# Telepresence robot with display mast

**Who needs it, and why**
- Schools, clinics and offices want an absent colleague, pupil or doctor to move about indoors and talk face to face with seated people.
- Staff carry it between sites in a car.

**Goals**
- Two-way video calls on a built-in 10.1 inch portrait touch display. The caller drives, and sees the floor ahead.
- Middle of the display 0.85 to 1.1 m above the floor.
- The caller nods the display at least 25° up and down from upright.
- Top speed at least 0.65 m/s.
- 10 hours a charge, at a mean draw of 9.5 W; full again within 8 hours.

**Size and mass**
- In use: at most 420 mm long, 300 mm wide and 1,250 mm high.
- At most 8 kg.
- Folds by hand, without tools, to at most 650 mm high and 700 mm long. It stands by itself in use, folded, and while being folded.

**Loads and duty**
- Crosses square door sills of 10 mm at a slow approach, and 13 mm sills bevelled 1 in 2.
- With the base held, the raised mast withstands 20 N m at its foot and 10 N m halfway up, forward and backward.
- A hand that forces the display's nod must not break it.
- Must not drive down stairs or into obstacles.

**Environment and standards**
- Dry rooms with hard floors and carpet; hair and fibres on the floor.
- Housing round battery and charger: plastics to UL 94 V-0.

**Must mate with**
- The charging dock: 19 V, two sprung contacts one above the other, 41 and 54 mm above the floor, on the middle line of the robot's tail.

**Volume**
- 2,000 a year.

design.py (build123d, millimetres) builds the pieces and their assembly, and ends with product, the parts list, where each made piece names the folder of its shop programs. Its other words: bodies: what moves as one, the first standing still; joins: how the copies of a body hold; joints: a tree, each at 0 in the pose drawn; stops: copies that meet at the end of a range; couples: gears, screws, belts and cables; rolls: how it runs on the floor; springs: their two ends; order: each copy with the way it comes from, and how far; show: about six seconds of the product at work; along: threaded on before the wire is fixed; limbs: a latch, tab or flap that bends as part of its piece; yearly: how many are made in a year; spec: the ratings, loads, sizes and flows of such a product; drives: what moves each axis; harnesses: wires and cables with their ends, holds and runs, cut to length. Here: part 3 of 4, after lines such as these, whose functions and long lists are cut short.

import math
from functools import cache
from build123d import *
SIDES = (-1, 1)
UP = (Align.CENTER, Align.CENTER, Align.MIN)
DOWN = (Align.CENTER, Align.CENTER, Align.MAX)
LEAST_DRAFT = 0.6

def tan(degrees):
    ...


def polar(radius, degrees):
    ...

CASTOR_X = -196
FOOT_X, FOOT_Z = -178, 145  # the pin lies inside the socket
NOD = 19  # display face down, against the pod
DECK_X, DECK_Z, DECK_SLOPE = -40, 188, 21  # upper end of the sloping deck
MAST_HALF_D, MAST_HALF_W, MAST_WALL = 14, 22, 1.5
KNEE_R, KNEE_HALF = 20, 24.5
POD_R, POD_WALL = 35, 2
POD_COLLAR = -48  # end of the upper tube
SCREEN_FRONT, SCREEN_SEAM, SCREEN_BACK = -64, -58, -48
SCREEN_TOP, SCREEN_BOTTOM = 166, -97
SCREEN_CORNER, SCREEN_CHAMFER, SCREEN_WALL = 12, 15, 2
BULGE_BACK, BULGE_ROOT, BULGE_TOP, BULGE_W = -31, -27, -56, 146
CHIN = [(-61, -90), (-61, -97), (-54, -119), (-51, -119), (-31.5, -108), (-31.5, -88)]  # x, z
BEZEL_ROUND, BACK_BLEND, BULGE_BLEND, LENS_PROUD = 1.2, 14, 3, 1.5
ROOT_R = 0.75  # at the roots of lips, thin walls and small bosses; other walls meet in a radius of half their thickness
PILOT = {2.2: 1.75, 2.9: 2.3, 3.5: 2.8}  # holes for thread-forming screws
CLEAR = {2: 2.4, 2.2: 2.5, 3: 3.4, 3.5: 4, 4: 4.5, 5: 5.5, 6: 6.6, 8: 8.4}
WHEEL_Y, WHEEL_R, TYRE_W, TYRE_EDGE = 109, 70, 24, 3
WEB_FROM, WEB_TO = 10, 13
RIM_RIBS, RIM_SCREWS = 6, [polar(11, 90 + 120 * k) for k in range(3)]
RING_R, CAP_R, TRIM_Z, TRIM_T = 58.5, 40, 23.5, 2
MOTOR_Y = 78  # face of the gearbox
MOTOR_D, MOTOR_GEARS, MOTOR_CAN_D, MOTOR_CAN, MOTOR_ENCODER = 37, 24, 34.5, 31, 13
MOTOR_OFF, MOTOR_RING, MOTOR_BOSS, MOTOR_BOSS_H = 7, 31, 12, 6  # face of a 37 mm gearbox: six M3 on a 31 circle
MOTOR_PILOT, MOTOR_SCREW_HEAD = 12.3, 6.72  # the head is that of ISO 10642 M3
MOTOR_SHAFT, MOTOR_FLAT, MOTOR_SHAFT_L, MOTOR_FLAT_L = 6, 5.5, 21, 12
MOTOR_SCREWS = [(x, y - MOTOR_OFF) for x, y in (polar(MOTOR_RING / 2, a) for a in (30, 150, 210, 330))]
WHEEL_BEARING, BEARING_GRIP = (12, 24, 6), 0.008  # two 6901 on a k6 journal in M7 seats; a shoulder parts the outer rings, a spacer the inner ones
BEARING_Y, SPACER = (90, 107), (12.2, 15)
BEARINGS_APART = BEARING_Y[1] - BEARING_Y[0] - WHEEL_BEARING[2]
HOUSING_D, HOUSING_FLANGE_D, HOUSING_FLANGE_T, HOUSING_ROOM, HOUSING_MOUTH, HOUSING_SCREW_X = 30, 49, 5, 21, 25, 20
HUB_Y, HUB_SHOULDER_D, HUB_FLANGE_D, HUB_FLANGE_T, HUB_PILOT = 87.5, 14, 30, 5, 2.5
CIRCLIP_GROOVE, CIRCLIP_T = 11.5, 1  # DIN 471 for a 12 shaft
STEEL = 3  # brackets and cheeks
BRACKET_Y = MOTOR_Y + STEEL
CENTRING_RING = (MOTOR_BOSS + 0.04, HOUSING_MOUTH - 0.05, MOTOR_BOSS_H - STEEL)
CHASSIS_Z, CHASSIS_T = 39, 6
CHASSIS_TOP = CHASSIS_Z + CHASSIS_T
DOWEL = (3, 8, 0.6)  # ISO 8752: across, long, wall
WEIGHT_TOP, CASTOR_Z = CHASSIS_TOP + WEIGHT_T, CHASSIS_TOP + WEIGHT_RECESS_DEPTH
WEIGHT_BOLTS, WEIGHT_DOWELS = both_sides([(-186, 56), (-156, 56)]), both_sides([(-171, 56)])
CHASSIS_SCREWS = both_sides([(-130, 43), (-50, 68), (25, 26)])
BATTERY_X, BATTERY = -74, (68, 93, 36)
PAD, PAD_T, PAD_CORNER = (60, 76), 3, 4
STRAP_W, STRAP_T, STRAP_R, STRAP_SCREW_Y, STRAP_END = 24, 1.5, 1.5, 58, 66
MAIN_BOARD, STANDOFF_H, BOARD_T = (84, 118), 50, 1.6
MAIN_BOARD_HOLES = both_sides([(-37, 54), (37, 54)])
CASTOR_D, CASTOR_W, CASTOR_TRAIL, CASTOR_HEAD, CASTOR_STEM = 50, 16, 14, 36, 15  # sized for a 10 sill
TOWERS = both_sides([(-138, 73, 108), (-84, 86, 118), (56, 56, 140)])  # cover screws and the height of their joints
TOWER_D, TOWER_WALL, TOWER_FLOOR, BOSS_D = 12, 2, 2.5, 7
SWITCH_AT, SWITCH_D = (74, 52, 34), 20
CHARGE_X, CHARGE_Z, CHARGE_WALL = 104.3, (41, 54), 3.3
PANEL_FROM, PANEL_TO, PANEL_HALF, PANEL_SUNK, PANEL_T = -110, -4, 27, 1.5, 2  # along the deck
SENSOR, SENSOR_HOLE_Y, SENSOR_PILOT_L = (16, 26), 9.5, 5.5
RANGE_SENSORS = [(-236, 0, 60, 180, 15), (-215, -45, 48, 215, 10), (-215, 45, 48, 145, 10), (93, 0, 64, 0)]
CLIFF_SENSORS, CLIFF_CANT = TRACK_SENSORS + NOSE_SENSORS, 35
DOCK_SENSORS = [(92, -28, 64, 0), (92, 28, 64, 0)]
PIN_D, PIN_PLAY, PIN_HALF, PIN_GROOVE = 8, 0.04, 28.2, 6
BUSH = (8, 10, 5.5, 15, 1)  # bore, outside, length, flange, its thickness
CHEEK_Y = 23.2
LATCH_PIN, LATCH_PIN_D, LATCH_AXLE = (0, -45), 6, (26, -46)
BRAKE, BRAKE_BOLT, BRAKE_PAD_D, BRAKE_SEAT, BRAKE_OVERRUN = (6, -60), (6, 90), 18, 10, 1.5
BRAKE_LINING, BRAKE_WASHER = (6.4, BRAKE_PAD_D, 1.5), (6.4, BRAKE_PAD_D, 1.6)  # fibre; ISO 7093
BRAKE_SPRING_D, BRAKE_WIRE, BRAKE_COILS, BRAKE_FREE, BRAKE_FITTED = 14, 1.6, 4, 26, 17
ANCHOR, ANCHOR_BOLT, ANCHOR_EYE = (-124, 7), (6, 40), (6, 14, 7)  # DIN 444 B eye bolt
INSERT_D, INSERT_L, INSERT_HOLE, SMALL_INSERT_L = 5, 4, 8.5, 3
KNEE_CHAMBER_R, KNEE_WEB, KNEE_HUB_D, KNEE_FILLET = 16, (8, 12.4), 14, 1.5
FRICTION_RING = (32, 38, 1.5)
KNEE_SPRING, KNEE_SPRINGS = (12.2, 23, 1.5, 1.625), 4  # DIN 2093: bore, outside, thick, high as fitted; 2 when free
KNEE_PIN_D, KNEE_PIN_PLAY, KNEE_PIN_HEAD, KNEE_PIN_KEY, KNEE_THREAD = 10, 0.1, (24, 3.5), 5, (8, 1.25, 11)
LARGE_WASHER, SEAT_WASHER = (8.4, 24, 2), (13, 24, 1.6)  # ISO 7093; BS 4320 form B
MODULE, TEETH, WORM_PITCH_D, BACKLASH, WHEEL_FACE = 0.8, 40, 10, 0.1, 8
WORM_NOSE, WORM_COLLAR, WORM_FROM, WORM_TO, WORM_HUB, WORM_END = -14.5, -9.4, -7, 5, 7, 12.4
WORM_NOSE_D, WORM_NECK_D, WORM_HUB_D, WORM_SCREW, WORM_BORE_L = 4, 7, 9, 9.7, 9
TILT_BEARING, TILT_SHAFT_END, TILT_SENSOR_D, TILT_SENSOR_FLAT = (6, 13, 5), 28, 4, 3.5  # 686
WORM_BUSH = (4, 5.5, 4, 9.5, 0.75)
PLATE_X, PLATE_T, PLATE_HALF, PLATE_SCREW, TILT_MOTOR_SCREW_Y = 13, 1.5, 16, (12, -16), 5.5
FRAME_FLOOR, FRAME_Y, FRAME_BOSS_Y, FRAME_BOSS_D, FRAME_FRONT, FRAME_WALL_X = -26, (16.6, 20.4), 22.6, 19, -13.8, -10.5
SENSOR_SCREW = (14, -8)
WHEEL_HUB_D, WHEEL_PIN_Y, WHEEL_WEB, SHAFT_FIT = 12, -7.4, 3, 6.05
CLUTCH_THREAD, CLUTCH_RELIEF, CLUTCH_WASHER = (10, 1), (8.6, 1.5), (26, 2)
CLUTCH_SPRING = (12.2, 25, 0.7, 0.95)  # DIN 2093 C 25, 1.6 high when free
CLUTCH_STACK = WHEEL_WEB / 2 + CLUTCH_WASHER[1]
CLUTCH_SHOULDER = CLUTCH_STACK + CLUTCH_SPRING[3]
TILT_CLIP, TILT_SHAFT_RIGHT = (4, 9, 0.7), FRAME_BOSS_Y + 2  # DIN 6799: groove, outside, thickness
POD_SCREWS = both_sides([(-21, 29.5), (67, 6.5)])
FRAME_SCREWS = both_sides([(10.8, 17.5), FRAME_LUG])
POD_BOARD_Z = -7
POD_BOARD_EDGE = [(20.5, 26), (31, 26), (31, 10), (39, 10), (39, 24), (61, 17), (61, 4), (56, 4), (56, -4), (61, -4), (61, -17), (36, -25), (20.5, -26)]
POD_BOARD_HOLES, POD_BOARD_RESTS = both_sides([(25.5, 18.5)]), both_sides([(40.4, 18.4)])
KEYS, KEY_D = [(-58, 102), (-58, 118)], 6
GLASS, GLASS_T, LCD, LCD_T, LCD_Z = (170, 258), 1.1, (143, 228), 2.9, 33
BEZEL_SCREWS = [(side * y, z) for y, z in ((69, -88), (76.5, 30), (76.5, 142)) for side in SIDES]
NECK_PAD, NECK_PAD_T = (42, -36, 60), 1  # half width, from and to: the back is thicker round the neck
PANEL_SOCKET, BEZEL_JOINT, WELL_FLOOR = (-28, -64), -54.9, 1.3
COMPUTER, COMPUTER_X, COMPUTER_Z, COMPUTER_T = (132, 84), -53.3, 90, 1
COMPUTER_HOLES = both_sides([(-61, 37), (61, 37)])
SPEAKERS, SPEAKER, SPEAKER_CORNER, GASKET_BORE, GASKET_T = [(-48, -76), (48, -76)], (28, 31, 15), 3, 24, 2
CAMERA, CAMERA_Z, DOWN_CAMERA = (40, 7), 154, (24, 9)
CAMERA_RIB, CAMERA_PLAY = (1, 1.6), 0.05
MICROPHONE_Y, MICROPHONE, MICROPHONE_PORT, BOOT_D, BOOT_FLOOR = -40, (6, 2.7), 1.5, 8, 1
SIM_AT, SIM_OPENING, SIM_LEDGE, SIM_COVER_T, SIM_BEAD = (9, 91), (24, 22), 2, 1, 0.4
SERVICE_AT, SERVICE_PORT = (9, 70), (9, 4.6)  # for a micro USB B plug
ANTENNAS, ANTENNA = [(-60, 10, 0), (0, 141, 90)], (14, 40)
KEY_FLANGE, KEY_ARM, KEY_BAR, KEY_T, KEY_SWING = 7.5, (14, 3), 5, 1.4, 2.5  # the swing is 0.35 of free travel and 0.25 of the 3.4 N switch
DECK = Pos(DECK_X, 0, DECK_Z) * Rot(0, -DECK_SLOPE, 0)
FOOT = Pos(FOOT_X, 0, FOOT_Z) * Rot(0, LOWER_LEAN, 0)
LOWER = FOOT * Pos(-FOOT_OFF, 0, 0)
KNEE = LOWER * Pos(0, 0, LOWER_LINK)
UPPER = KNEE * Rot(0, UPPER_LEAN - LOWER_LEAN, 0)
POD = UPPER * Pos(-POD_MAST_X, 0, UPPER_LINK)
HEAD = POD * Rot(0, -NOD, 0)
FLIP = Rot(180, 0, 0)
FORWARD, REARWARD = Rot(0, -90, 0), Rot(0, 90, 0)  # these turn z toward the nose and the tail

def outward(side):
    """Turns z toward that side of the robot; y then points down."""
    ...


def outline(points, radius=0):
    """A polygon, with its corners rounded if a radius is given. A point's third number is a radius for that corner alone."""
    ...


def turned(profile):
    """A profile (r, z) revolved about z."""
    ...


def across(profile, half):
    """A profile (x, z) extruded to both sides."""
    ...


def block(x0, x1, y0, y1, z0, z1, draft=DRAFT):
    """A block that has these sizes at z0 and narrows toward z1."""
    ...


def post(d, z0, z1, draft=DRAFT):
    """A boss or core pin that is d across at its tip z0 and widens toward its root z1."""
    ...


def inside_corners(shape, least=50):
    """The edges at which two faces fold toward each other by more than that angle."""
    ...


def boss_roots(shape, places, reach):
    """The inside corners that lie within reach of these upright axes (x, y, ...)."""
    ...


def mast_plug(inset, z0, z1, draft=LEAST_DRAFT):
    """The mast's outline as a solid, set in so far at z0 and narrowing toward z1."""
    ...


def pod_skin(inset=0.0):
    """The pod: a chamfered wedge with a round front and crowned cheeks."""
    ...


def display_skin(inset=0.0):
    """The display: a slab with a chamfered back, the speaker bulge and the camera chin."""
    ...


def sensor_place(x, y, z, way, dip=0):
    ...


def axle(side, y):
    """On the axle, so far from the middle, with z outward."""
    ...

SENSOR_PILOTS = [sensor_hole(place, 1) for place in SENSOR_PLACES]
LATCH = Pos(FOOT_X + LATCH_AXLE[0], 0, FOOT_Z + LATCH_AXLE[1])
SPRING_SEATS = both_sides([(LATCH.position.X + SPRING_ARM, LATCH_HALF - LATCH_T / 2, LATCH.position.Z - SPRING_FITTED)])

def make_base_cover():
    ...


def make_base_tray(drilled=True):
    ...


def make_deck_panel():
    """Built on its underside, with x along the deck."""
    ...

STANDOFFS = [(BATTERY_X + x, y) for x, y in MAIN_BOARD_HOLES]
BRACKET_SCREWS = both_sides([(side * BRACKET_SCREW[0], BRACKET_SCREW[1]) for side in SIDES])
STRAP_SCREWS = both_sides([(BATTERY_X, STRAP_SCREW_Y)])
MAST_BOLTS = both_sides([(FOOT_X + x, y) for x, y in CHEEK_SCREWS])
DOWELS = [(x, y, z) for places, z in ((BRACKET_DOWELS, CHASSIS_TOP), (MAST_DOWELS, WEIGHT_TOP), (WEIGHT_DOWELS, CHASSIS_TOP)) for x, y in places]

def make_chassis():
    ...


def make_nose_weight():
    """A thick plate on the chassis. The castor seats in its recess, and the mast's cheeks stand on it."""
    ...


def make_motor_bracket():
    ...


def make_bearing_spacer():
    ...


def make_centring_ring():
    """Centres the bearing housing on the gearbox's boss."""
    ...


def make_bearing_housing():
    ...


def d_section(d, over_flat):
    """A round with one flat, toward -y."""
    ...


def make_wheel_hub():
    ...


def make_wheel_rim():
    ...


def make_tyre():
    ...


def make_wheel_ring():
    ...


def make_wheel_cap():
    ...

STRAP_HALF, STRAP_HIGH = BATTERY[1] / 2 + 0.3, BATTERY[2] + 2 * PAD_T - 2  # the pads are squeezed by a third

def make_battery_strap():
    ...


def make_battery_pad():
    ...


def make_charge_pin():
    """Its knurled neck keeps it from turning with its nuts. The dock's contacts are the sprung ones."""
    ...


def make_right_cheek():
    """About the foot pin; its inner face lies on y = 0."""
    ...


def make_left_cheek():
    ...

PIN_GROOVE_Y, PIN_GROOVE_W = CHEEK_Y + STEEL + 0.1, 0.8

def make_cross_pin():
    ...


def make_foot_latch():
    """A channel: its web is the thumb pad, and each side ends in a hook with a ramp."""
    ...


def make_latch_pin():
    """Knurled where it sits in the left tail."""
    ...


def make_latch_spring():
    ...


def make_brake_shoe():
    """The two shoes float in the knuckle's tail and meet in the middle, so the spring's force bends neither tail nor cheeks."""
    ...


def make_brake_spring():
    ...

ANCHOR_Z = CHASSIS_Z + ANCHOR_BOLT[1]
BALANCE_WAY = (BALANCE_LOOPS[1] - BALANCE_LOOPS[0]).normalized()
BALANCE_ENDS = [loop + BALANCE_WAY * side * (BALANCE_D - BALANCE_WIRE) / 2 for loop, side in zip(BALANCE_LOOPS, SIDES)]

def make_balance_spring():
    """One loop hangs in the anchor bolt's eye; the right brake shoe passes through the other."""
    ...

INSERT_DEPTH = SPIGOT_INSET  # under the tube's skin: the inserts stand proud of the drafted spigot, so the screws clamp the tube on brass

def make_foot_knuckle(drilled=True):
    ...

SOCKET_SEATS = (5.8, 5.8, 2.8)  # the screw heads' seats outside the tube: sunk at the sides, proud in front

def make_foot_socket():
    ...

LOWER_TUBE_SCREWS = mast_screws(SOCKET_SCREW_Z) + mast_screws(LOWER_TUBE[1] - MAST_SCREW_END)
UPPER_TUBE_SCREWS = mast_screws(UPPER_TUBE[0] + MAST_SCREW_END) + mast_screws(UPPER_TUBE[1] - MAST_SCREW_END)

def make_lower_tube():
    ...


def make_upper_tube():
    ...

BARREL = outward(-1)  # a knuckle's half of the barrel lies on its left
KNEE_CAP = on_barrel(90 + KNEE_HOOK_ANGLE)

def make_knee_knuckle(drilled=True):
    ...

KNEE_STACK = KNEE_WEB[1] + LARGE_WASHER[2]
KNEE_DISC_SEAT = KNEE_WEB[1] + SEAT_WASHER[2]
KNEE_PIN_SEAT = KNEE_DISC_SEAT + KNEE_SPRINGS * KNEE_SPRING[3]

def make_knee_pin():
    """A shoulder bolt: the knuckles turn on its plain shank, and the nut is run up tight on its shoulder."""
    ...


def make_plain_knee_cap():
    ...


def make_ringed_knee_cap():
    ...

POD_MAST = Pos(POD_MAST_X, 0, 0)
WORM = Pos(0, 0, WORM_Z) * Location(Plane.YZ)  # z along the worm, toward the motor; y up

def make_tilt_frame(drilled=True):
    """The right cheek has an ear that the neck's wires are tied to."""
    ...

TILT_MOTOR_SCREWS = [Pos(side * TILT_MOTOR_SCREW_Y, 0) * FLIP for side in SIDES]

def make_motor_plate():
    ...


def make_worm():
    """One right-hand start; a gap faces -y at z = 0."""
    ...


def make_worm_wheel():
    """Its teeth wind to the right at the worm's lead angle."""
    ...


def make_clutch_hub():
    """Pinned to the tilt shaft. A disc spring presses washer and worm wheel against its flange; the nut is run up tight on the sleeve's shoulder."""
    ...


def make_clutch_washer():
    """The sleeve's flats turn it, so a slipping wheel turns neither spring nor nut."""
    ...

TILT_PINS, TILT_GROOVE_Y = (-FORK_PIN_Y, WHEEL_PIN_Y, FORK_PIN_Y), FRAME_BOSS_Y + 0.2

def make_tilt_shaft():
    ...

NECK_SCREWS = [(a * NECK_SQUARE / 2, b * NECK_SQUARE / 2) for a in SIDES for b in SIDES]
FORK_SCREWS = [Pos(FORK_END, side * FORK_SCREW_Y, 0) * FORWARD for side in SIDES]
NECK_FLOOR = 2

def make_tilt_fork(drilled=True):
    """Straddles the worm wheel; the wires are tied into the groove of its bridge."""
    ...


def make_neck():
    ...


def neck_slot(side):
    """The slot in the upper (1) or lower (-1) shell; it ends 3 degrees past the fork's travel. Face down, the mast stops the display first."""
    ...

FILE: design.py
def pod_half(side):
    with BuildPart() as shell:
        add(pod_skin())
        add(block(-60, 100, -60, 60, 0, side * 60, 0), mode=Mode.INTERSECT)
        add(pod_skin(POD_WALL), mode=Mode.SUBTRACT)
        add(neck_slot(side), mode=Mode.SUBTRACT)
    return shell.part


def pod_corners(shell):
    """The folds on the inside of a shell."""
    return inside_corners(shell, 15).filter_by(lambda edge: pod_skin(POD_WALL - 0.5).is_inside(edge @ 0.5))


POD_JOINT = -2  # where the upper shell's bosses meet the lower shell's wells


def make_upper_pod_shell():
    with BuildPart() as shell:
        add(pod_half(1))
        for x, y in POD_SCREWS:
            add(Pos(x, y) * post(4.4, POD_JOINT, 40, LEAST_DRAFT) & pod_skin(POD_WALL / 2))
        fillet(pod_corners(shell.part), POD_WALL / 2)
        with Locations(*[(x, y, POD_JOINT) for x, y in POD_SCREWS]):
            Cylinder(PILOT[2.2] / 2, 9, align=UP, mode=Mode.SUBTRACT)
    return shell.part


POD_SEATS = [Pos(x, y, POD_JOINT - POD_WALL) for x, y in POD_SCREWS]
FRAME_SEATS = [Pos(x, y, FRAME_FLOOR - POD_WALL) for x, y in FRAME_SCREWS]


def pod_wells():
    return [seat * post(4.8, 0, -40, LEAST_DRAFT) for seat in POD_SEATS + FRAME_SEATS]


def collar_bore():
    return POD_MAST * mast_plug(MAST_WALL - 0.55, POD_COLLAR + 30, POD_COLLAR)


def make_lower_pod_shell():
    """Four screws draw it up against the tilt frame; it touches neither board nor motor."""
    with BuildPart() as shell:
        add(pod_half(-1))
        fillet(pod_corners(shell.part), POD_WALL / 2)
        add(POD_MAST * mast_plug(-0.4, POD_COLLAR + 29, POD_COLLAR) - pod_skin(POD_WALL / 2))
        for x, y in POD_SCREWS:
            add(Pos(x, y) * post(7.8, POD_JOINT + 1.2, -40, LEAST_DRAFT) & pod_skin(POD_WALL / 2))
        for x, y in FRAME_SCREWS:
            add(Pos(x, y) * post(7.4, FRAME_FLOOR, -40) & pod_skin(POD_WALL / 2))
        fillet(boss_roots(shell.part, POD_SCREWS + FRAME_SCREWS[:2], 4.5), ROOT_R)
        add([collar_bore(), *pod_wells()], mode=Mode.SUBTRACT)
        with Locations(*FRAME_SEATS):
            Cylinder(CLEAR[2.2] / 2, POD_WALL, align=UP, mode=Mode.SUBTRACT)
        with Locations(*[(x, y, POD_JOINT) for x, y in POD_SCREWS]):
            add(post(4.6, 0, 2, 15), mode=Mode.SUBTRACT)
            Cylinder(CLEAR[2.2] / 2, 6, mode=Mode.SUBTRACT)
    return shell.part


# ======== Display


def facing_front(x, y=0, z=0):
    """In the display, with z toward the viewer and y up."""
    return Location(Plane((x, y, z), (0, -1, 0), (-1, 0, 0)))


CHIN_LEAN = math.degrees(math.atan2(CHIN[2][0] - CHIN[1][0], CHIN[1][1] - CHIN[2][1]))
CHIN_FACE = facing_front(CHIN[1][0], 0, CHIN[1][1]) * Rot(CHIN_LEAN, 0, 0) * Pos(0, -9, 0)


def before_seam():
    """All that lies in front of the seam between bezel and back."""
    knee = SCREEN_BOTTOM - 1.5
    return across([(SCREEN_SEAM, 250), (SCREEN_SEAM, knee), (SCREEN_SEAM + 100 * tan(CHIN_LEAN), knee - 100), (-150, knee - 100), (-150, 250)], 200)


def glass_recess():
    middle = (SCREEN_TOP + SCREEN_BOTTOM) / 2
    with BuildPart() as recess:
        with BuildSketch(facing_front(SCREEN_FRONT + GLASS_T, 0, middle)):
            RectangleRounded(GLASS[0] + 0.5, GLASS[1] + 0.5, SCREEN_CORNER - 2.3)
        extrude(amount=GLASS_T + 1)
    return recess.part


BEZEL_INSIDE = SCREEN_FRONT + GLASS_T + 1.5
BOOT_SEAT = facing_front(BEZEL_INSIDE, MICROPHONE_Y, CAMERA_Z)
BEZEL_SEATS = [Pos(BEZEL_JOINT + WELL_FLOOR, y, z) * REARWARD for y, z in BEZEL_SCREWS]


def bezel_wells():
    """In the display's back: bezel, glass and cameras come off as one."""
    return [seat * post(4.8, 0, 30) for seat in BEZEL_SEATS]


def camera_ribs():
    """A pair of ribs keeps each camera's board square to the display."""
    (wide, high), chin = CAMERA_RIB, (CHIN_FACE * Pos(0, 0, -SCREEN_WALL)).position
    edge, end = CAMERA[1] / 2 + CAMERA_PLAY, DOWN_CAMERA[0] / 2 + CAMERA_PLAY
    with BuildPart() as ribs:
        for side in SIDES:
            add(facing_front(BEZEL_INSIDE, 0, CAMERA_Z) * block(-CAMERA[0] / 2, CAMERA[0] / 2, side * edge, side * (edge + wide), 0.3, -high))
            add(facing_front(*chin) * block(side * end, side * (end + wide), -4, 4, high, -1.5 * high) & display_skin(SCREEN_WALL / 2))
    return ribs.part


@cache
def make_bezel():
    with BuildPart() as bezel:
        add(display_skin())
        add(before_seam(), mode=Mode.INTERSECT)
        fillet(bezel.edges().group_by(Axis.X)[0], BEZEL_ROUND)
        add(display_skin(SCREEN_WALL) & block(BEZEL_INSIDE, 0, -100, 100, -150, 200, 0), mode=Mode.SUBTRACT)
        with Locations(*[facing_front(BEZEL_JOINT, y, z) for y, z in BEZEL_SCREWS]):
            add(post(4.6, 0, BEZEL_JOINT - BEZEL_INSIDE + 0.5))
            Cylinder(PILOT[2.2] / 2, 5.9, align=UP, mode=Mode.SUBTRACT)
        fillet(inside_corners(bezel.part).group_by(Axis.X, tol_digits=2)[0], ROOT_R)
        add(camera_ribs())
        add(glass_recess(), mode=Mode.SUBTRACT)
        with Locations(facing_front(BEZEL_INSIDE, 0, LCD_Z)):
            Box(LCD[0] + 1, LCD[1] + 1, 4, mode=Mode.SUBTRACT)
        with Locations(facing_front(BEZEL_INSIDE, 0, CAMERA_Z), CHIN_FACE):
            Cylinder(3.1, 6, mode=Mode.SUBTRACT)
        with Locations(BOOT_SEAT):
            r = BOOT_D / 2 - 0.1  # the cup squeezes the microphone's boot
            add(turned([(r, 0.3), (r + 0.05, -2.5), (r + 0.35, -3), (r + 1.2, -3), (r + 1.3, 0.3)]))
            Cylinder(MICROPHONE_PORT / 2, 6, mode=Mode.SUBTRACT)
    return bezel.part


def grille():
    return [(0, 0), *[polar(4.6 * ring, 60 * k / ring) for ring in (1, 2) for k in range(6 * ring)]]


COMPUTER_PLACE = facing_front(COMPUTER_X, 0, COMPUTER_Z)
BACK_INSIDE = SCREEN_BACK - SCREEN_WALL
SPEAKER_PLACES = [Pos(BULGE_BACK - SCREEN_WALL - GASKET_T, y, z) * Location(Plane.YZ) for y, z in SPEAKERS]
SIM_SEAT = Pos(SCREEN_BACK - SIM_COVER_T, *SIM_AT) * Location(Plane.YZ)


def sim_outline(more):
    """The opening over the SIM holder, so much larger all round."""
    with BuildSketch() as opening:
        RectangleRounded(SIM_OPENING[0] + 2 * more, SIM_OPENING[1] + 2 * more, 2.5 + more)
    return opening.sketch


def sim_recess():
    """The bed of the SIM cover, with a notch for a fingernail."""
    with BuildPart() as recess:
        with BuildSketch():
            add(sim_outline(SIM_LEDGE + 0.2))
            with Locations((0, SIM_OPENING[1] / 2 + SIM_LEDGE)):
                SlotOverall(9, 3.6)
        extrude(amount=SIM_COVER_T)
    return SIM_SEAT * recess.part


def make_sim_cover():
    """A soft bung that lies flush; the bead on its skirt snaps in behind the ledge."""
    behind = SIM_COVER_T - SCREEN_WALL
    skirt = [(0, -0.05), (behind, -0.05), (behind - 0.4, SIM_BEAD), (behind - 1.6, -0.3)]
    with BuildPart() as cover:
        extrude(sim_outline(SIM_LEDGE), SIM_COVER_T, taper=3)
        loft([Pos(0, 0, z) * sim_outline(more) for z, more in skirt], ruled=True)
        loft([sim_outline(-1.3), Pos(0, 0, skirt[-1][0]) * sim_outline(-1.1)], ruled=True, mode=Mode.SUBTRACT)
    return cover.part


def make_speaker_gasket():
    with BuildPart() as gasket:
        with BuildSketch():
            RectangleRounded(*SPEAKER[:2], SPEAKER_CORNER)
            Circle(GASKET_BORE / 2, mode=Mode.SUBTRACT)
        extrude(amount=GASKET_T)
    return gasket.part


@cache
def make_display_back():
    with BuildPart() as bosses:
        with Locations(*[facing_front(BEZEL_JOINT, y, z) for y, z in BEZEL_SCREWS]):
            add(post(7.4, 0, -30))
        with Locations(COMPUTER_PLACE), Locations(*COMPUTER_HOLES):
            add(post(6, 0, -30, LEAST_DRAFT))
        add(display_skin(SCREEN_WALL / 2), mode=Mode.INTERSECT)
    with BuildPart() as back:
        add(display_skin())
        add(before_seam(), mode=Mode.SUBTRACT)
        add(display_skin(SCREEN_WALL), mode=Mode.SUBTRACT)
        add(facing_front(BACK_INSIDE) * block(-NECK_PAD[0], *NECK_PAD, -0.5, NECK_PAD_T, 45))
        fillet(inside_corners(back.part, 25), ROOT_R)
        add(bosses.part)
        add(bezel_wells(), mode=Mode.SUBTRACT)
        with Locations(*BEZEL_SEATS):
            Cylinder(CLEAR[2.2] / 2, 4, mode=Mode.SUBTRACT)
        with Locations(COMPUTER_PLACE), Locations(*COMPUTER_HOLES):
            Cylinder(1.5, SMALL_INSERT_L + 0.7, align=DOWN, mode=Mode.SUBTRACT)  # for M2 heat-set inserts
        with Locations(*SPEAKER_PLACES):
            add(Pos(0, 0, GASKET_T - 0.8) * make_washer(GASKET_BORE - 2.2, GASKET_BORE - 0.2, 1.3))  # centres the gasket
            with Locations(*grille()):
                Cylinder(1.4, 10, mode=Mode.SUBTRACT)
        add(sim_recess(), mode=Mode.SUBTRACT)
        with BuildSketch(Plane.YZ.offset(SCREEN_BACK)):
            RectangleRounded(20, 14, 3)
            with Locations(*NECK_SCREWS):
                Circle(CLEAR[3] / 2)
            with Locations(*KEYS):
                Circle(KEY_D / 2 + 0.2)
            with Locations(SIM_AT):
                add(sim_outline(0))
            with Locations(SERVICE_AT):
                RectangleRounded(*SERVICE_PORT, 0.8)
        extrude(amount=-SCREEN_WALL - NECK_PAD_T, mode=Mode.SUBTRACT)
    return back.part


KEYS_APART = KEYS[1][1] - KEYS[0][1]


def make_key_strip():
    """Volume and power keys, each on a springy arm; the bar between the arms is glued into the display's back."""
    with BuildPart() as strip:
        with BuildSketch():
            with GridLocations(1, KEYS_APART, 1, 2):
                Circle(KEY_FLANGE / 2)
                Rectangle(*KEY_ARM, align=(Align.MIN, Align.CENTER))
            with Locations((KEY_ARM[0], 0)):
                Rectangle(KEY_BAR, KEYS_APART + KEY_ARM[1], align=(Align.MIN, Align.CENTER))
        extrude(amount=-KEY_T)
        with GridLocations(1, KEYS_APART, 1, 2):
            add(turned([(0, 0), (KEY_D / 2, 0), (KEY_D / 2 - 0.05, 2), (KEY_D / 2 - 0.5, 2.4), (0, 2.4)]))
            add(turned([(0.75, -KEY_T), (2, -KEY_T), (1.9, 1.2), (0.85, 1.2)]), mode=Mode.SUBTRACT)  # cored round the pip that meets the switch
    return strip.part


# ======== Bare circuit boards


def bare_board(edge, holes, d, thick):
    with BuildPart() as board:
        with BuildSketch():
            add(outline(edge, BOARD_CORNER))
            with Locations(*holes):
                Circle(d / 2, mode=Mode.SUBTRACT)
        extrude(amount=thick)
    return board.part


def corners(width, height):
    return [(-width / 2, -height / 2), (width / 2, -height / 2), (width / 2, height / 2), (-width / 2, height / 2)]


BOARD_CORNER = 1.5


def make_base_board():
    return bare_board(corners(*MAIN_BOARD), MAIN_BOARD_HOLES, 3.2, BOARD_T)


def make_pod_board():
    return bare_board(POD_BOARD_EDGE, POD_BOARD_HOLES, 2.7, BOARD_T)


def make_computer_board():
    return bare_board(corners(*COMPUTER), COMPUTER_HOLES, 2.7, COMPUTER_T)


def sensor_pins(*signals):
    return [net for signal in signals for net in ("+3V3", "GND", signal)]


def motor_pins(side):
    return [f"{side}_MOTOR1", "GND", f"{side}_HALL_A", f"{side}_HALL_B", "+3V3", f"{side}_MOTOR2"]


# The boards' JST sockets: series, x, y, turn and nets
MAST_PINS = ["VMAST", "GND", "UPLINK", "DOWNLINK"]
NECK_PINS = [*["VMAST"] * 3, *["GND"] * 3, "UPLINK", "DOWNLINK"]
BASE_SOCKETS = {
    "J1": ("VH", 35, 18.5, 90, ["VBAT", "GND", "NTC"]),
    "J2": ("VH", 35, 31.5, 90, ["VFUSED", "VSYS"]),
    "J3": ("XH", 36, 43, 270, ["DOCK", "GND"]),
    "J4": ("PH", 36, -13.5, 90, motor_pins("L")),
    "J5": ("PH", 36, 2.5, 90, motor_pins("R")),
    "J6": ("XH", -35, 0, 90, MAST_PINS),
    "J7": ("PH", 13, -54, 0, sensor_pins("CLIFF3", "BEACON1", "RANGE4", "BEACON2", "CLIFF4")),
    "J8": ("PH", -18, -54, 0, sensor_pins("RANGE1", "RANGE2", "CLIFF1", "CLIFF5")),
    "J9": ("PH", -18, 54, 0, sensor_pins("RANGE3", "CLIFF2", "CLIFF6")),
}
POD_SOCKETS = {
    "J1": ("XH", 35.7, -2, 0, MAST_PINS),
    "J2": ("GH", 23, 6, 270, NECK_PINS),
    "J3": ("PH", 53, -9, 0, ["TILT_MOTOR1", "TILT_MOTOR2"]),
    "J4": ("GH", 23, -8, 270, ["+3V3", "TILT", "GND"]),
}
COMPUTER_SOCKETS = {
    "J1": ("GH side", 0, -36.5, 0, NECK_PINS),
    "J2": ("SH side", -42, 36.5, 180, ["+5V", "MAIN_N", "MAIN_P", "GND"]),
    "J3": ("SH side", -24, -36.5, 0, ["+5V", "DOWN_N", "DOWN_P", "GND"]),
    "J4": ("SH side", 50, 36.5, 180, ["MIC", "GND", None]),
    "J5": ("SH side", 45, -36.5, 0, ["LEFT_P", "LEFT_N"]),
    "J6": ("SH side", -45, -36.5, 0, ["RIGHT_P", "RIGHT_N"]),
}
AERIAL_SOCKETS, AERIAL_SOCKET_H = {"J7": (55, -7, "WIFI"), "J8": (55, 3, "LTE")}, 1.25  # U.FL


# ======== Bought parts, drawn by their outsides


def make_washer(bore, outside, thick):
    with BuildPart() as washer:
        Cylinder(outside / 2, thick, align=UP)
        Hole(bore / 2)
    return washer.part


def make_disc_spring(bore, outside, thick, high):
    return turned([(outside / 2, 0), (outside / 2, thick), (bore / 2, high), (bore / 2, high - thick)])


def make_pan_screw(d, length, head, high, pointed=False):
    """ISO 7045, or a thread-forming screw if it is pointed."""
    tip = [(0.1 * d, -length), (d / 2, 0.8 * d - length)] if pointed else [(0.38 * d, -length), (d / 2, 0.12 * d - length)]
    with BuildPart() as screw:
        add(turned([(0, -length), *tip, (d / 2, 0), (head / 2, 0), (head / 2, 0.5 * high), (0.31 * head, high), (0, high)]))
        with Locations((0, 0, high)), PolarLocations(0, 2, 0, 180):
            Box(0.5 * head, 0.12 * head, high, mode=Mode.SUBTRACT)
    return screw.part


def make_socket_screw(d, length, head, key):
    """A screw with a hexagon socket; head is its profile (r, z) from the shank up."""
    top = head[-1][1]
    with BuildPart() as screw:
        add(turned([(0, -length), (0.38 * d, -length), (d / 2, 0.12 * d - length), *head, (0, top)]))
        with BuildSketch(Plane.XY.offset(top)):
            RegularPolygon(key / 2, 6, major_radius=False)
        extrude(amount=-0.55 * key, mode=Mode.SUBTRACT)
    return screw.part


def make_cap_screw(d, length, head, key):
    """ISO 4762."""
    return make_socket_screw(d, length, [(d / 2, 0), (head / 2, 0), (head / 2, d - 0.5), (head / 2 - 0.4, d)], key)


def make_button_screw(length):
    """ISO 7380 M4."""
    return make_socket_screw(4, length, [(2, 0), (3.8, 0), (3.8, 0.35), (3.4, 0.9), (2.6, 1.7), (1.6, 2.2)], 2.5)


def make_hex_bolt(d, length, flats, high):
    with BuildPart() as bolt:
        with BuildSketch():
            RegularPolygon(flats / 2, 6, major_radius=False)
        extrude(amount=high)
        Cylinder(d / 2, length, align=DOWN)
        chamfer(bolt.edges().sort_by(Axis.Z)[0], 0.08 * d)
    return bolt.part


def make_eye_bolt(d, length, bore, head, thick):
    with BuildPart() as bolt:
        Cylinder(d / 2, length, align=DOWN)
        chamfer(bolt.edges().sort_by(Axis.Z)[0], 0.08 * d)
        with Locations(REARWARD):
            Cylinder(head / 2, thick)
            Hole(bore / 2)
    return bolt.part


def make_nut(d, flats, high, collar=0):
    with BuildPart() as nut:
        with BuildSketch():
            RegularPolygon(flats / 2, 6, major_radius=False)
        extrude(amount=high)
        if collar:
            add(post(0.8 * flats, high + collar, high, 20))
        Hole(d / 2)
    return nut.part


def make_standoff():
    with BuildPart() as standoff:
        add(make_hex_bolt(3, 6, 5.5, STANDOFF_H))
        with Locations((0, 0, STANDOFF_H)):
            Cylinder(1.5, 8, align=DOWN, mode=Mode.SUBTRACT)
    return standoff.part


def make_insert(d, length=INSERT_L):
    return turned([(d / 2, 0), (d / 2 + 0.5, 0), (d / 2 + 0.5, -length), (d / 2, -length)])


def make_spring_pin(d, length, wall):
    with BuildPart() as pin:
        add(make_washer(d - 2 * wall, d, length))
        Box(d, wall, length, align=(Align.MIN, Align.CENTER, Align.MIN), mode=Mode.SUBTRACT)
    return pin.part


def make_clip(groove, outside, thick, gap):
    with BuildPart() as clip:
        add(make_washer(groove, outside, thick))
        Box(gap, outside, 3 * thick, align=(Align.CENTER, Align.MIN, Align.CENTER), mode=Mode.SUBTRACT)
    return clip.part


def make_circlip(groove, wide, thick, gap, lug):
    """For a shaft, with two eyes for the pliers."""
    x = (gap + lug) / 2 - 0.3
    with BuildPart() as clip:
        add(make_clip(groove, groove + 2 * wide, thick, gap))
        with Locations((0, math.sqrt(((groove + lug) / 2) ** 2 - x**2))), GridLocations(2 * x, 1, 2, 1):
            Cylinder(lug / 2 - 0.1, thick, align=UP)
            Hole(lug / 4)
    return clip.part


def make_inner_ring(bore, outside, wide):
    return make_washer(bore, bore + 0.316 * (outside - bore), wide)


def make_outer_ring(bore, outside, wide):
    """With its balls and shields."""
    inner, race = (bore + 0.316 * (outside - bore)) / 2 + 0.05, outside / 2 - 0.14 * (outside - bore)
    return turned([(inner, 0.3), (race, 0.3), (race, 0), (outside / 2, 0), (outside / 2, wide), (race, wide), (race, wide - 0.3), (inner, wide - 0.3)])


def make_bush(bore, outside, length, flange, thick):
    return turned([(bore / 2 + 0.01, thick), (flange / 2, thick), (flange / 2, 0), (outside / 2, 0), (outside / 2, thick - length + 0.5),
                   (outside / 2 - 0.3, thick - length), (bore / 2 + 0.01, thick - length)])


MOTOR_SOCKET = (0, -MOTOR_OFF - 17, -MOTOR_GEARS - MOTOR_CAN - 7)


def make_wheel_motor():
    end = -MOTOR_GEARS - MOTOR_CAN
    with BuildPart() as motor:
        with Locations((0, -MOTOR_OFF)):
            Cylinder(MOTOR_D / 2, MOTOR_GEARS, align=DOWN)
            Cylinder(MOTOR_CAN_D / 2, -end, align=DOWN)
            fillet(motor.edges().sort_by(Axis.Z)[0], 2)
            Cylinder(7, MOTOR_ENCODER - end, align=DOWN)  # the encoder's magnet
            with Locations((0, 0, end - 2.5)):
                Cylinder(MOTOR_CAN_D / 2 - 1, BOARD_T, align=DOWN)  # and its board
            with PolarLocations(MOTOR_RING / 2, 6, 30):
                Cylinder(1.5, 3.6, align=DOWN, mode=Mode.SUBTRACT)
        with Locations(MOTOR_SOCKET):
            Box(16, 7, 6, align=(Align.CENTER, Align.MIN, Align.CENTER))
            Box(14, 4.6, 4.7, align=(Align.CENTER, Align.MIN, Align.CENTER), mode=Mode.SUBTRACT)  # JST PH 6
        Cylinder(MOTOR_BOSS / 2, MOTOR_BOSS_H, align=UP)
        Cylinder(MOTOR_SHAFT / 2 + 0.03, 2 * MOTOR_BOSS_H, mode=Mode.SUBTRACT)
    return motor.part


def make_motor_shaft(d, over_flat, inside, round_to, length):
    with BuildPart() as shaft:
        add(post(d, -inside, round_to, 0))
        extrude(d_section(d, over_flat), length)
    return shaft.part


TILT_MOTOR_D, TILT_MOTOR_GEARS, TILT_MOTOR_L = 16, 11, 37


def make_tilt_motor():
    with BuildPart() as motor:
        Cylinder(TILT_MOTOR_D / 2, TILT_MOTOR_GEARS, align=DOWN)
        with BuildSketch():
            Circle(7.75)
            Rectangle(TILT_MOTOR_D, 12, mode=Mode.INTERSECT)
        extrude(amount=-TILT_MOTOR_L)
        Cylinder(2.5, 1, align=UP)
        Cylinder(1.53, 8, mode=Mode.SUBTRACT)
        with GridLocations(2 * TILT_MOTOR_SCREW_Y, 1, 2, 1):
            Cylinder(1, 3.2, align=DOWN, mode=Mode.SUBTRACT)
        with Locations((0, 3, -TILT_MOTOR_L)), GridLocations(6, 1, 2, 1):
            Box(1.6, 3, 1.5, align=DOWN)  # terminals
    return motor.part


def make_tilt_sensor():
    """A hollow-shaft potentiometer with one ear; x and y are the pod's x and z."""
    with BuildPart() as sensor:
        with BuildSketch():
            Circle(6)
            with Locations(SENSOR_SCREW):
                Circle(3)
            make_hull()
        extrude(amount=1.6)
        Cylinder(8.5, 4.5, align=UP)
        Cylinder(5.5, 0.4, align=UP, mode=Mode.SUBTRACT)
        Hole(3.55)
        with Locations(SENSOR_SCREW):
            Hole(CLEAR[2.2] / 2)
    return sensor.part


def make_tilt_sensor_rotor():
    with BuildPart() as rotor:
        add(post(7, 0.5, 4.5, 0))
        extrude(d_section(TILT_SENSOR_D, TILT_SENSOR_FLAT + 0.02), 5, mode=Mode.SUBTRACT)
    return rotor.part


CASTOR_AXLE = Pos(-CASTOR_TRAIL, 0, CASTOR_D / 2 - CASTOR_Z) * outward(1)


def make_castor_head():
    return turned([(0, CASTOR_STEM), (3.2, CASTOR_STEM), (4, CASTOR_STEM - 0.8), (4, 0), (CASTOR_HEAD / 2 - 1.5, 0), (CASTOR_HEAD / 2, -1.5),
                   (CASTOR_HEAD / 2, -4), (4, -4), (4, -5.9), (6.5, -5.9), (6.5, -7.5), (0, -7.5)])


def make_castor_fork():
    with BuildPart() as fork:
        add(Pos(0, 0, -5.7) * make_washer(8.2, CASTOR_HEAD, 1.5))
        for side in SIDES:
            with BuildSketch(Plane.XZ.offset(side * (CASTOR_W / 2 + 2))):
                with Locations((0, -5)):
                    Rectangle(CASTOR_HEAD - 8, 1)
                with Locations((-CASTOR_TRAIL, CASTOR_D / 2 - CASTOR_Z)):
                    Circle(5)
                make_hull()
            extrude(amount=0.75, both=True)
        with Locations(CASTOR_AXLE):
            Cylinder(2, CASTOR_W + 8)
    return fork.part


def make_castor_wheel():
    r, half = CASTOR_D / 2, CASTOR_W / 2
    side = [(2.1, half + 1), (4.5, half + 1), (4.5, half - 2), (r - 5, half - 2), (r - 5, half), (r - 2, half), (r, half - 2)]
    return turned([*side, *[(x, -z) for x, z in side[::-1]]])


def make_battery():
    with BuildPart() as pack:
        Box(*BATTERY, align=UP)
        fillet(pack.edges().filter_by(Axis.X), 8)
    return pack.part


def make_switch():
    with BuildPart() as switch:
        add(turned([(0, -14), (SWITCH_D / 2 - 0.15, -14), (SWITCH_D / 2 - 0.15, 0), (11.5, 0), (11.5, 1), (10.5, 2), (0, 2)]))
        with PolarLocations(SWITCH_D / 2, 2):
            add(across([(-1, -2.55), (0.6, -2.55), (-0.4, -12), (-1, -12)], 2))  # sprung wings
        Sphere(8.5, mode=Mode.SUBTRACT)
        with Locations((0, 0, -14)), GridLocations(1, 7, 1, 2):
            Box(4.8, 0.8, 8, align=DOWN)
    return switch.part


def make_switch_rocker():
    with BuildPart() as rocker:
        Sphere(8.3)
        extrude(Plane.YZ * outline([(-10, -4), (10, -4), (10, 5.4), (0, 1.8), (-10, 1.8)]), 10, both=True, mode=Mode.INTERSECT)
    return rocker.part


SENSOR_SOCKET = (-4.5, 0, BOARD_T + 6)


def make_sensor(looks_down=False, lenses=2):
    """An infrared module: a board with two holes, an optical head and a JST PH 3 socket."""
    with BuildPart() as sensor:
        Box(*SENSOR, BOARD_T, align=UP)
        with Locations((-2, 0)), GridLocations(1, 2 * SENSOR_HOLE_Y, 1, 2):
            Hole(1.2)
        with Locations(Pos(5, 0, -3.3) * Rot(0, -CLIFF_CANT, 0) * FLIP if looks_down else Pos(7, 0, BOARD_T + 3) * REARWARD):
            Box(6, 10, 4, align=DOWN)
            with GridLocations(1, 5, 1, lenses):
                Cylinder(1.8, 1, align=UP)
        with Locations(SENSOR_SOCKET):
            Box(5.8, 9.4, 6, align=DOWN)
            Box(4.7, 8, 4.6, align=DOWN, mode=Mode.SUBTRACT)
    return sensor.part


def make_touch_panel():
    middle = (SCREEN_TOP + SCREEN_BOTTOM) / 2
    with BuildPart() as panel:
        with BuildSketch(), Locations((0, middle)):
            RectangleRounded(*GLASS, SCREEN_CORNER - 2.5)
        extrude(amount=GLASS_T)
        with Locations((-MICROPHONE_Y, CAMERA_Z)):
            Hole(MICROPHONE_PORT / 2)
        with Locations((0, LCD_Z)):
            Box(*LCD, LCD_T, align=DOWN)
        with Locations((-PANEL_SOCKET[0], PANEL_SOCKET[1], -LCD_T)):
            Box(20, 5, 2, align=(Align.CENTER, Align.MAX, Align.MAX))  # FFC socket
    return panel.part


def make_camera(size, lens=1.4):
    with BuildPart() as camera:
        Box(*size, 2.4, align=DOWN)
        Cylinder(3, lens, align=UP)
    return camera.part


def make_speaker():
    r = GASKET_BORE / 2 - 0.5
    with BuildPart() as speaker:
        Box(*SPEAKER, align=DOWN)
        fillet(speaker.edges().filter_by(Axis.Z), SPEAKER_CORNER)
        add(turned([(0, -1), (4.8, -2), (r, -0.6), (r, 0), (0, 0)]), mode=Mode.SUBTRACT)
    return speaker.part


def make_microphone():
    return post(MICROPHONE[0], 0, -MICROPHONE[1], 0)


def make_microphone_boot():
    inner, outer, back = MICROPHONE[0] / 2 - 0.05, BOOT_D / 2, -BOOT_FLOOR - MICROPHONE[1]
    return turned([(1.5, 0), (outer, 0), (outer, back), (inner, back), (inner, -BOOT_FLOOR), (1.5, -BOOT_FLOOR)])


def make_antenna():
    with BuildPart() as antenna:
        Box(*ANTENNA, 0.8, align=UP)
    return antenna.part


# ======== Where the small parts stand

MAIN_BOARD_Z = CHASSIS_TOP + STANDOFF_H
CASTOR = Pos(CASTOR_X, 0, CASTOR_Z)
SWITCH = Pos(SWITCH_AT) * Rot(0, 0, 90) * FLIP
CROSS_PINS = [LATCH, Pos(FOOT_X, 0, FOOT_Z)]
KNUCKLES = [KNEE * FLIP, UPPER]
TUBE_SCREWS = [LOWER * place for place in LOWER_TUBE_SCREWS] + [UPPER * place for place in UPPER_TUBE_SCREWS]
WORM_TURNED = POD * WORM * Rot(0, 0, 180 - NOD * TEETH)
TILT_MOTOR_FACE = Pos(0, 0, PLATE_X + PLATE_T) * Rot(0, 180, 0)
TILT_AXLE = HEAD * outward(1)
TILT_BEARINGS = [POD * outward(side) * Pos(0, 0, FRAME_BOSS_Y - TILT_BEARING[2]) for side in SIDES]
TILT_SENSOR = POD * Location(Plane.XZ.offset(FRAME_BOSS_Y))
CHARGE_NUTS = [Pos(CHARGE_X - CHARGE_WALL + (z - CHARGE_Z[0]) * tan(LEAST_DRAFT), 0, z) * FORWARD for z in CHARGE_Z]
KEY_STRIP = HEAD * Pos(BACK_INSIDE, KEYS[0][0], KEYS[0][1] + KEYS_APART / 2) * Location(Plane.YZ)
RING_TERMINAL = 0.8
KNEE_DISCS = [KNEE * outward(1) * Pos(0, 0, KNEE_DISC_SEAT + (k + k % 2) * KNEE_SPRING[3]) * Rot(180 * k, 0, 0) for k in range(KNEE_SPRINGS)]
BRAKE_AT = Pos(FOOT_X + BRAKE[0], 0, FOOT_Z + BRAKE[1])
BRAKE_STACK = CHEEK_Y + STEEL + BRAKE_LINING[2] + BRAKE_WASHER[2]
BRAKE_WASHERS = [(side, BRAKE_STACK - BRAKE_WASHER[2]) for side in SIDES] + [(1, BRAKE_STACK + BRAKE_FITTED)]

if __name__ == "__main__":
    small_screw, pan_screw, board_screw = make_pan_screw(2.2, 6.5, 4.2, 1.8, True), make_pan_screw(4, 8, 8, 3.1), make_pan_screw(3, 6, 5.6, 2.4)
    cover_screw = make_pan_screw(3.5, 16, 6.6, 2.9, True)
    pod_screw, computer_insert = make_pan_screw(2.2, 9.5, 4.2, 1.8, True), make_insert(2, SMALL_INSERT_L)
    neck_screw, fine_screw = make_pan_screw(2.9, 9.5, 5.5, 2.4, True), make_pan_screw(2, 4, 4, 1.6)
    motor_screw = make_socket_screw(3, 6, [(1.5, -1.86), (MOTOR_SCREW_HEAD / 2, 0)], 2)
    cheek_bolt, weight_bolt, dowel = make_cap_screw(5, 8, 8.5, 4), make_cap_screw(5, 25, 8.5, 4), make_spring_pin(*DOWEL)
    set_screw = make_socket_screw(3, 4, [(1.5, 0)], 1.5)
    mast_screw, socket_screw, mast_insert, neck_insert = make_button_screw(6), make_button_screw(12), make_insert(4), make_insert(3)
    lock_nut, terminal_nut, standoff = make_nut(8, 13, 6.8, 2.4), make_nut(3, 5.5, 2.4), make_standoff()
    circlip, brake_shoe = make_circlip(CIRCLIP_GROOVE, 1.8, CIRCLIP_T, 1.5, 3.3), make_brake_shoe()
    e_clip, tilt_pin, disc_spring = make_clip(PIN_GROOVE, 12, 0.7, 5.3), make_spring_pin(2, 12, 0.2), make_disc_spring(*KNEE_SPRING)
    m3_screw, tilt_motor_screw = make_pan_screw(3, 8, 5.6, 2.4), make_socket_screw(2, 4, [(1, -1.24), (2.24, 0)], 1.3)
    wheel_motor, wheel_motor_shaft = make_wheel_motor(), make_motor_shaft(MOTOR_SHAFT, MOTOR_FLAT, 5.9, MOTOR_SHAFT_L - MOTOR_FLAT_L, MOTOR_SHAFT_L)
    bracket, housing, hub, tyre, ring, cap = make_motor_bracket(), make_bearing_housing(), make_wheel_hub(), make_tyre(), make_wheel_ring(), make_wheel_cap()
    range_sensor, cliff_sensor, dock_sensor = make_sensor(), make_sensor(looks_down=True), make_sensor(lenses=1)
    charge_pin, cross_pin, latch_spring, battery_pad = make_charge_pin(), make_cross_pin(), make_latch_spring(), make_battery_pad()
    speaker, gasket, antenna = make_speaker(), make_speaker_gasket(), make_antenna()

    assembly = Compound(children=[
        Pos() * make_base_tray(),  # Base tray-1
        Pos() * make_base_cover(),  # Base cover-1

        DECK * Pos(0, 0, -PANEL_SUNK - PANEL_T) * make_deck_panel(),  # Deck panel-1
        *[Pos(x, y, z - TOWER_FLOOR) * FLIP * cover_screw for x, y, z in TOWERS],  # Cover screw
        *[Pos(CHARGE_X, 0, z) * REARWARD * charge_pin for z in CHARGE_Z],  # Charge pin
        *[place * Pos(0, 0, up) * terminal_nut for up in (0, 2.4 + RING_TERMINAL) for place in CHARGE_NUTS],  # Terminal nut
        SWITCH * make_switch(),  # Main switch-1
        SWITCH * make_switch_rocker(),  # Switch rocker-1
        *[sensor_place(*s) * range_sensor for s in RANGE_SENSORS],  # Range sensor
        *[sensor_place(*s) * cliff_sensor for s in CLIFF_SENSORS],  # Cliff sensor
        *[sensor_place(*s) * dock_sensor for s in DOCK_SENSORS],  # Dock receiver
        *[place * Pos(0, 0, BOARD_T) * small_screw for place in SENSOR_PILOTS],  # Sensor screw
        Pos(0, 0, CHASSIS_Z) * make_chassis(),  # Chassis-1
        *[Pos(x, y, CHASSIS_TOP) * cover_screw for x, y in CHASSIS_SCREWS],  # Chassis screw
        CASTOR * make_castor_head(),  # Castor head-1
        CASTOR * make_castor_fork(),  # Castor fork-1
        CASTOR * CASTOR_AXLE * make_castor_wheel(),  # Castor wheel-1
        Pos(CASTOR_X, 0, WEIGHT_TOP) * lock_nut,  # Lock nut-1
        Pos(0, 0, CHASSIS_TOP) * make_nose_weight(),  # Nose weight-1
        *[Pos(x, y, WEIGHT_TOP) * weight_bolt for x, y in WEIGHT_BOLTS],  # Weight bolt
        Pos(*ANCHOR, ANCHOR_Z) * make_eye_bolt(*ANCHOR_BOLT, *ANCHOR_EYE),  # Anchor bolt-1
        Pos(*ANCHOR, CHASSIS_TOP) * make_nut(ANCHOR_BOLT[0], 10, 5.2),  # Anchor nut-1
        *[Pos(x, y, z + STEEL - DOWEL[1]) * dowel for x, y, z in DOWELS],  # Dowel
        *[Rot(0, 0, 90 + 90 * side) * Pos(0, -BRACKET_Y, CHASSIS_TOP) * bracket for side in SIDES],  # Motor bracket
        *[Pos(x, y, CHASSIS_TOP + STEEL) * pan_screw for x, y in BRACKET_SCREWS],  # Bracket screw
        *[axle(side, MOTOR_Y) * wheel_motor for side in SIDES],  # Wheel motor
        *[axle(side, MOTOR_Y) * wheel_motor_shaft for side in SIDES],  # Wheel motor shaft
        *[axle(side, BRACKET_Y) * Pos(*hole) * motor_screw for side in SIDES for hole in MOTOR_SCREWS],  # Motor screw
        *[axle(side, BRACKET_Y) * housing for side in SIDES],  # Bearing housing
        *[axle(side, BRACKET_Y + HOUSING_FLANGE_T) * Pos(end * HOUSING_SCREW_X, 0) * m3_screw for side in SIDES for end in SIDES],  # Housing screw
        *[axle(side, BRACKET_Y + CENTRING_RING[2]) * FLIP * make_centring_ring() for side in SIDES],  # Centring ring
        *[axle(side, y) * make_outer_ring(*WHEEL_BEARING) for y in BEARING_Y for side in SIDES],  # Wheel bearing outer
        *[axle(side, y) * make_inner_ring(*WHEEL_BEARING) for y in BEARING_Y for side in SIDES],  # Wheel bearing inner
        *[axle(side, BEARING_Y[1] - BEARINGS_APART) * make_bearing_spacer() for side in SIDES],  # Bearing spacer
        *[axle(side, HUB_Y) * hub for side in SIDES],  # Wheel hub
        *[axle(side, BEARING_Y[0] - CIRCLIP_T) * circlip for side in SIDES],  # Hub circlip
        *[axle(side, WHEEL_Y) * make_wheel_rim() for side in SIDES],  # Wheel rim
        *[axle(side, WHEEL_Y) * tyre for side in SIDES],  # Tyre
        *[axle(side, WHEEL_Y + WEB_TO) * Pos(*hole) * pan_screw for side in SIDES for hole in RIM_SCREWS],  # Rim screw
        *[axle(side, WHEEL_Y + TRIM_Z) * ring for side in SIDES],  # Wheel ring
        *[axle(side, WHEEL_Y + TRIM_Z) * cap for side in SIDES],  # Wheel cap
        Pos(BATTERY_X, 0, CHASSIS_TOP + (STRAP_HIGH - BATTERY[2]) / 2) * make_battery(),  # Battery-1
        *[Pos(BATTERY_X, 0, CHASSIS_TOP + z) * battery_pad for z in (0, STRAP_HIGH - PAD_T)],  # Battery pad
        Pos(BATTERY_X, 0, CHASSIS_TOP) * make_battery_strap(),  # Battery strap-1
        *[Pos(x, y, CHASSIS_TOP + STRAP_T) * pan_screw for x, y in STRAP_SCREWS],  # Strap screw
        *[Pos(x, y, CHASSIS_TOP) * standoff for x, y in STANDOFFS],  # Standoff
        Pos(BATTERY_X, 0, MAIN_BOARD_Z) * make_base_board(),  # Base board-1
        *[Pos(x, y, MAIN_BOARD_Z + BOARD_T) * board_screw for x, y in STANDOFFS],  # Board screw
        Pos(FOOT_X, -CHEEK_Y, FOOT_Z) * make_left_cheek(),  # Left cheek-1
        Pos(FOOT_X, CHEEK_Y, FOOT_Z) * make_right_cheek(),  # Right cheek-1
        *[Pos(x, y, WEIGHT_TOP + STEEL) * cheek_bolt for x, y in MAST_BOLTS],  # Cheek bolt
        *[place * outward(1) * cross_pin for place in CROSS_PINS],  # Cross pin
        *[place * outward(side) * Pos(0, 0, PIN_GROOVE_Y + 0.05) * e_clip for place in CROSS_PINS for side in SIDES],  # E-clip
        LATCH * Rot(0, -DECK_SLOPE, 0) * make_foot_latch(),  # Foot latch-1
        *[Pos(seat) * latch_spring for seat in SPRING_SEATS],  # Latch spring
        LOWER * make_foot_knuckle(),  # Foot knuckle-1
        Pos(FOOT_X + LATCH_PIN[0], 0, FOOT_Z + LATCH_PIN[1]) * outward(-1) * make_latch_pin(),  # Latch pin-1
        *[FOOT * outward(side) * Pos(0, 0, MAST_HALF_W) * make_bush(*BUSH) for side in SIDES],  # Foot bush
        *[BRAKE_AT * outward(side) * brake_shoe for side in SIDES],  # Brake shoe
        *[BRAKE_AT * outward(side) * Pos(0, 0, CHEEK_Y + STEEL) * make_washer(*BRAKE_LINING) for side in SIDES],  # Brake lining
        *[BRAKE_AT * outward(side) * Pos(0, 0, y) * make_washer(*BRAKE_WASHER) for side, y in BRAKE_WASHERS],  # Brake washer
        BRAKE_AT * outward(1) * Pos(0, 0, BRAKE_STACK) * make_brake_spring(),  # Brake spring-1
        BRAKE_AT * outward(1) * Pos(0, 0, BRAKE_STACK + BRAKE_FITTED + BRAKE_WASHER[2]) * make_cap_screw(*BRAKE_BOLT, 10, 5),  # Brake bolt-1
        BRAKE_AT * outward(-1) * Pos(0, 0, BRAKE_STACK) * make_nut(BRAKE_BOLT[0], 10, 5.2, 1.8),  # Brake nut-1
        Location(Plane(BALANCE_ENDS[0], BALANCE_WAY.rotate(Axis.Y, 90), BALANCE_WAY)) * make_balance_spring(),  # Balance spring-1
        LOWER * make_foot_socket(),  # Foot socket-1
        LOWER * make_lower_tube(),  # Lower tube-1
        UPPER * make_upper_tube(),  # Upper tube-1
        *[place * Pos(0, 0, -INSERT_DEPTH) * mast_insert for place in TUBE_SCREWS],  # Mast insert
        *[place * Pos(0, 0, seat) * socket_screw for place, seat in zip(TUBE_SCREWS[:2], SOCKET_SEATS)],  # Socket screw
        TUBE_SCREWS[2] * Pos(0, 0, SOCKET_SEATS[2]) * make_button_screw(8),  # Front socket screw-1
        *[place * mast_screw for place in TUBE_SCREWS[3:]],  # Mast screw
        *[place * make_knee_knuckle() for place in KNUCKLES],  # Knee knuckle
        KNEE * BARREL * Pos(0, 0, -FRICTION_RING[2] / 2) * make_washer(*FRICTION_RING),  # Friction washer-1
        KNEE * outward(1) * Pos(0, 0, KNEE_WEB[1]) * make_washer(*SEAT_WASHER),  # Disc seat washer-1
        *[place * disc_spring for place in KNEE_DISCS],  # Disc spring
        KNEE * outward(1) * Pos(0, 0, KNEE_PIN_SEAT) * make_knee_pin(),  # Knee pin-1
        KNEE * BARREL * Pos(0, 0, KNEE_WEB[1]) * make_washer(*LARGE_WASHER),  # Knee washer-1
        KNEE * BARREL * Pos(0, 0, KNEE_STACK) * make_nut(KNEE_THREAD[0], 13, 6.8),  # Knee nut-1
        KNUCKLES[0] * KNEE_CAP * Pos(0, 0, KNEE_HALF) * make_ringed_knee_cap(),  # Ringed knee cap-1
        KNUCKLES[1] * KNEE_CAP * Pos(0, 0, KNEE_HALF) * make_plain_knee_cap(),  # Plain knee cap-1
        POD * make_tilt_frame(),  # Tilt frame-1
        POD * make_lower_pod_shell(),  # Lower pod shell-1
        POD * make_upper_pod_shell(),  # Upper pod shell-1
        *[POD * seat * FLIP * pod_screw for seat in POD_SEATS],  # Pod screw
        *[POD * seat * FLIP * pod_screw for seat in FRAME_SEATS],  # Frame screw
        *[place * make_outer_ring(*TILT_BEARING) for place in TILT_BEARINGS],  # Tilt bearing outer
        *[place * make_inner_ring(*TILT_BEARING) for place in TILT_BEARINGS],  # Tilt bearing inner
        POD * WORM * Pos(0, 0, FRAME_WALL_X) * make_bush(*WORM_BUSH),  # Worm bush-1
        POD * WORM * Pos(0, 0, PLATE_X) * make_motor_plate(),  # Motor plate-1
        *[POD * Pos(PLATE_X + PLATE_T, side * PLATE_SCREW[0], PLATE_SCREW[1]) * REARWARD * small_screw for side in SIDES],  # Plate screw
        POD * WORM * TILT_MOTOR_FACE * make_tilt_motor(),  # Tilt motor-1
        *[POD * WORM * Pos(0, 0, PLATE_X + 0.11) * place * tilt_motor_screw for place in TILT_MOTOR_SCREWS],  # Tilt motor screw
        WORM_TURNED * TILT_MOTOR_FACE * make_motor_shaft(3, 2.5, 3.9, 2.5, 10),  # Tilt motor shaft-1
        WORM_TURNED * Pos(0, 0, WORM_END + 0.05) * make_washer(3.2, 7, 0.5),  # Thrust washer-1
        WORM_TURNED * make_worm(),  # Worm-1
        WORM_TURNED * Pos(0, -5, WORM_SCREW) * outward(-1) * set_screw,  # Worm set screw-1
        TILT_AXLE * make_worm_wheel(),  # Worm wheel-1
        TILT_AXLE * make_clutch_hub(),  # Clutch hub-1
        TILT_AXLE * Pos(0, 0, WHEEL_WEB / 2) * make_clutch_washer(),  # Clutch washer-1
        TILT_AXLE * Pos(0, 0, CLUTCH_STACK) * make_disc_spring(*CLUTCH_SPRING),  # Clutch spring-1
        TILT_AXLE * Pos(0, 0, CLUTCH_SHOULDER) * make_nut(CLUTCH_THREAD[0], 16, 5),  # Clutch nut-1
        TILT_AXLE * Pos(0, 0, TILT_GROOVE_Y + 0.05) * make_clip(*TILT_CLIP, 3.3),  # Tilt clip-1
        TILT_AXLE * make_tilt_shaft(),  # Tilt shaft-1
        *[HEAD * Pos(0, y, -6) * tilt_pin for y in TILT_PINS],  # Tilt pin
        TILT_SENSOR * make_tilt_sensor(),  # Tilt sensor-1
        HEAD * outward(-1) * Pos(0, 0, FRAME_BOSS_Y) * make_tilt_sensor_rotor(),  # Tilt sensor rotor-1
        TILT_SENSOR * Pos(*SENSOR_SCREW, 1.6) * small_screw,  # Sensor screw-13
        POD * Pos(0, 0, POD_BOARD_Z) * make_pod_board(),  # Pod board-1
        *[POD * Pos(x, y, POD_BOARD_Z + BOARD_T) * small_screw for x, y in POD_BOARD_HOLES],  # Pod board screw
        HEAD * make_tilt_fork(),  # Tilt fork-1
        HEAD * make_neck(),  # Neck-1
        *[HEAD * place * Pos(0, 0, NECK_FLOOR) * neck_screw for place in FORK_SCREWS],  # Neck screw
        *[HEAD * facing_front(SCREEN_BACK, y, z) * neck_insert for y, z in NECK_SCREWS],  # Neck insert
        *[HEAD * facing_front(BACK_INSIDE - NECK_PAD_T, y, z) * board_screw for y, z in NECK_SCREWS],  # Display screw
        HEAD * make_display_back(),  # Display back-1
        HEAD * SIM_SEAT * make_sim_cover(),  # SIM cover-1
        KEY_STRIP * make_key_strip(),  # Key strip-1
        HEAD * COMPUTER_PLACE * make_computer_board(),  # Computer board-1
        *[HEAD * COMPUTER_PLACE * Pos(x, y) * computer_insert for x, y in COMPUTER_HOLES],  # Computer insert
        *[HEAD * COMPUTER_PLACE * Pos(x, y, COMPUTER_T) * fine_screw for x, y in COMPUTER_HOLES],  # Computer screw
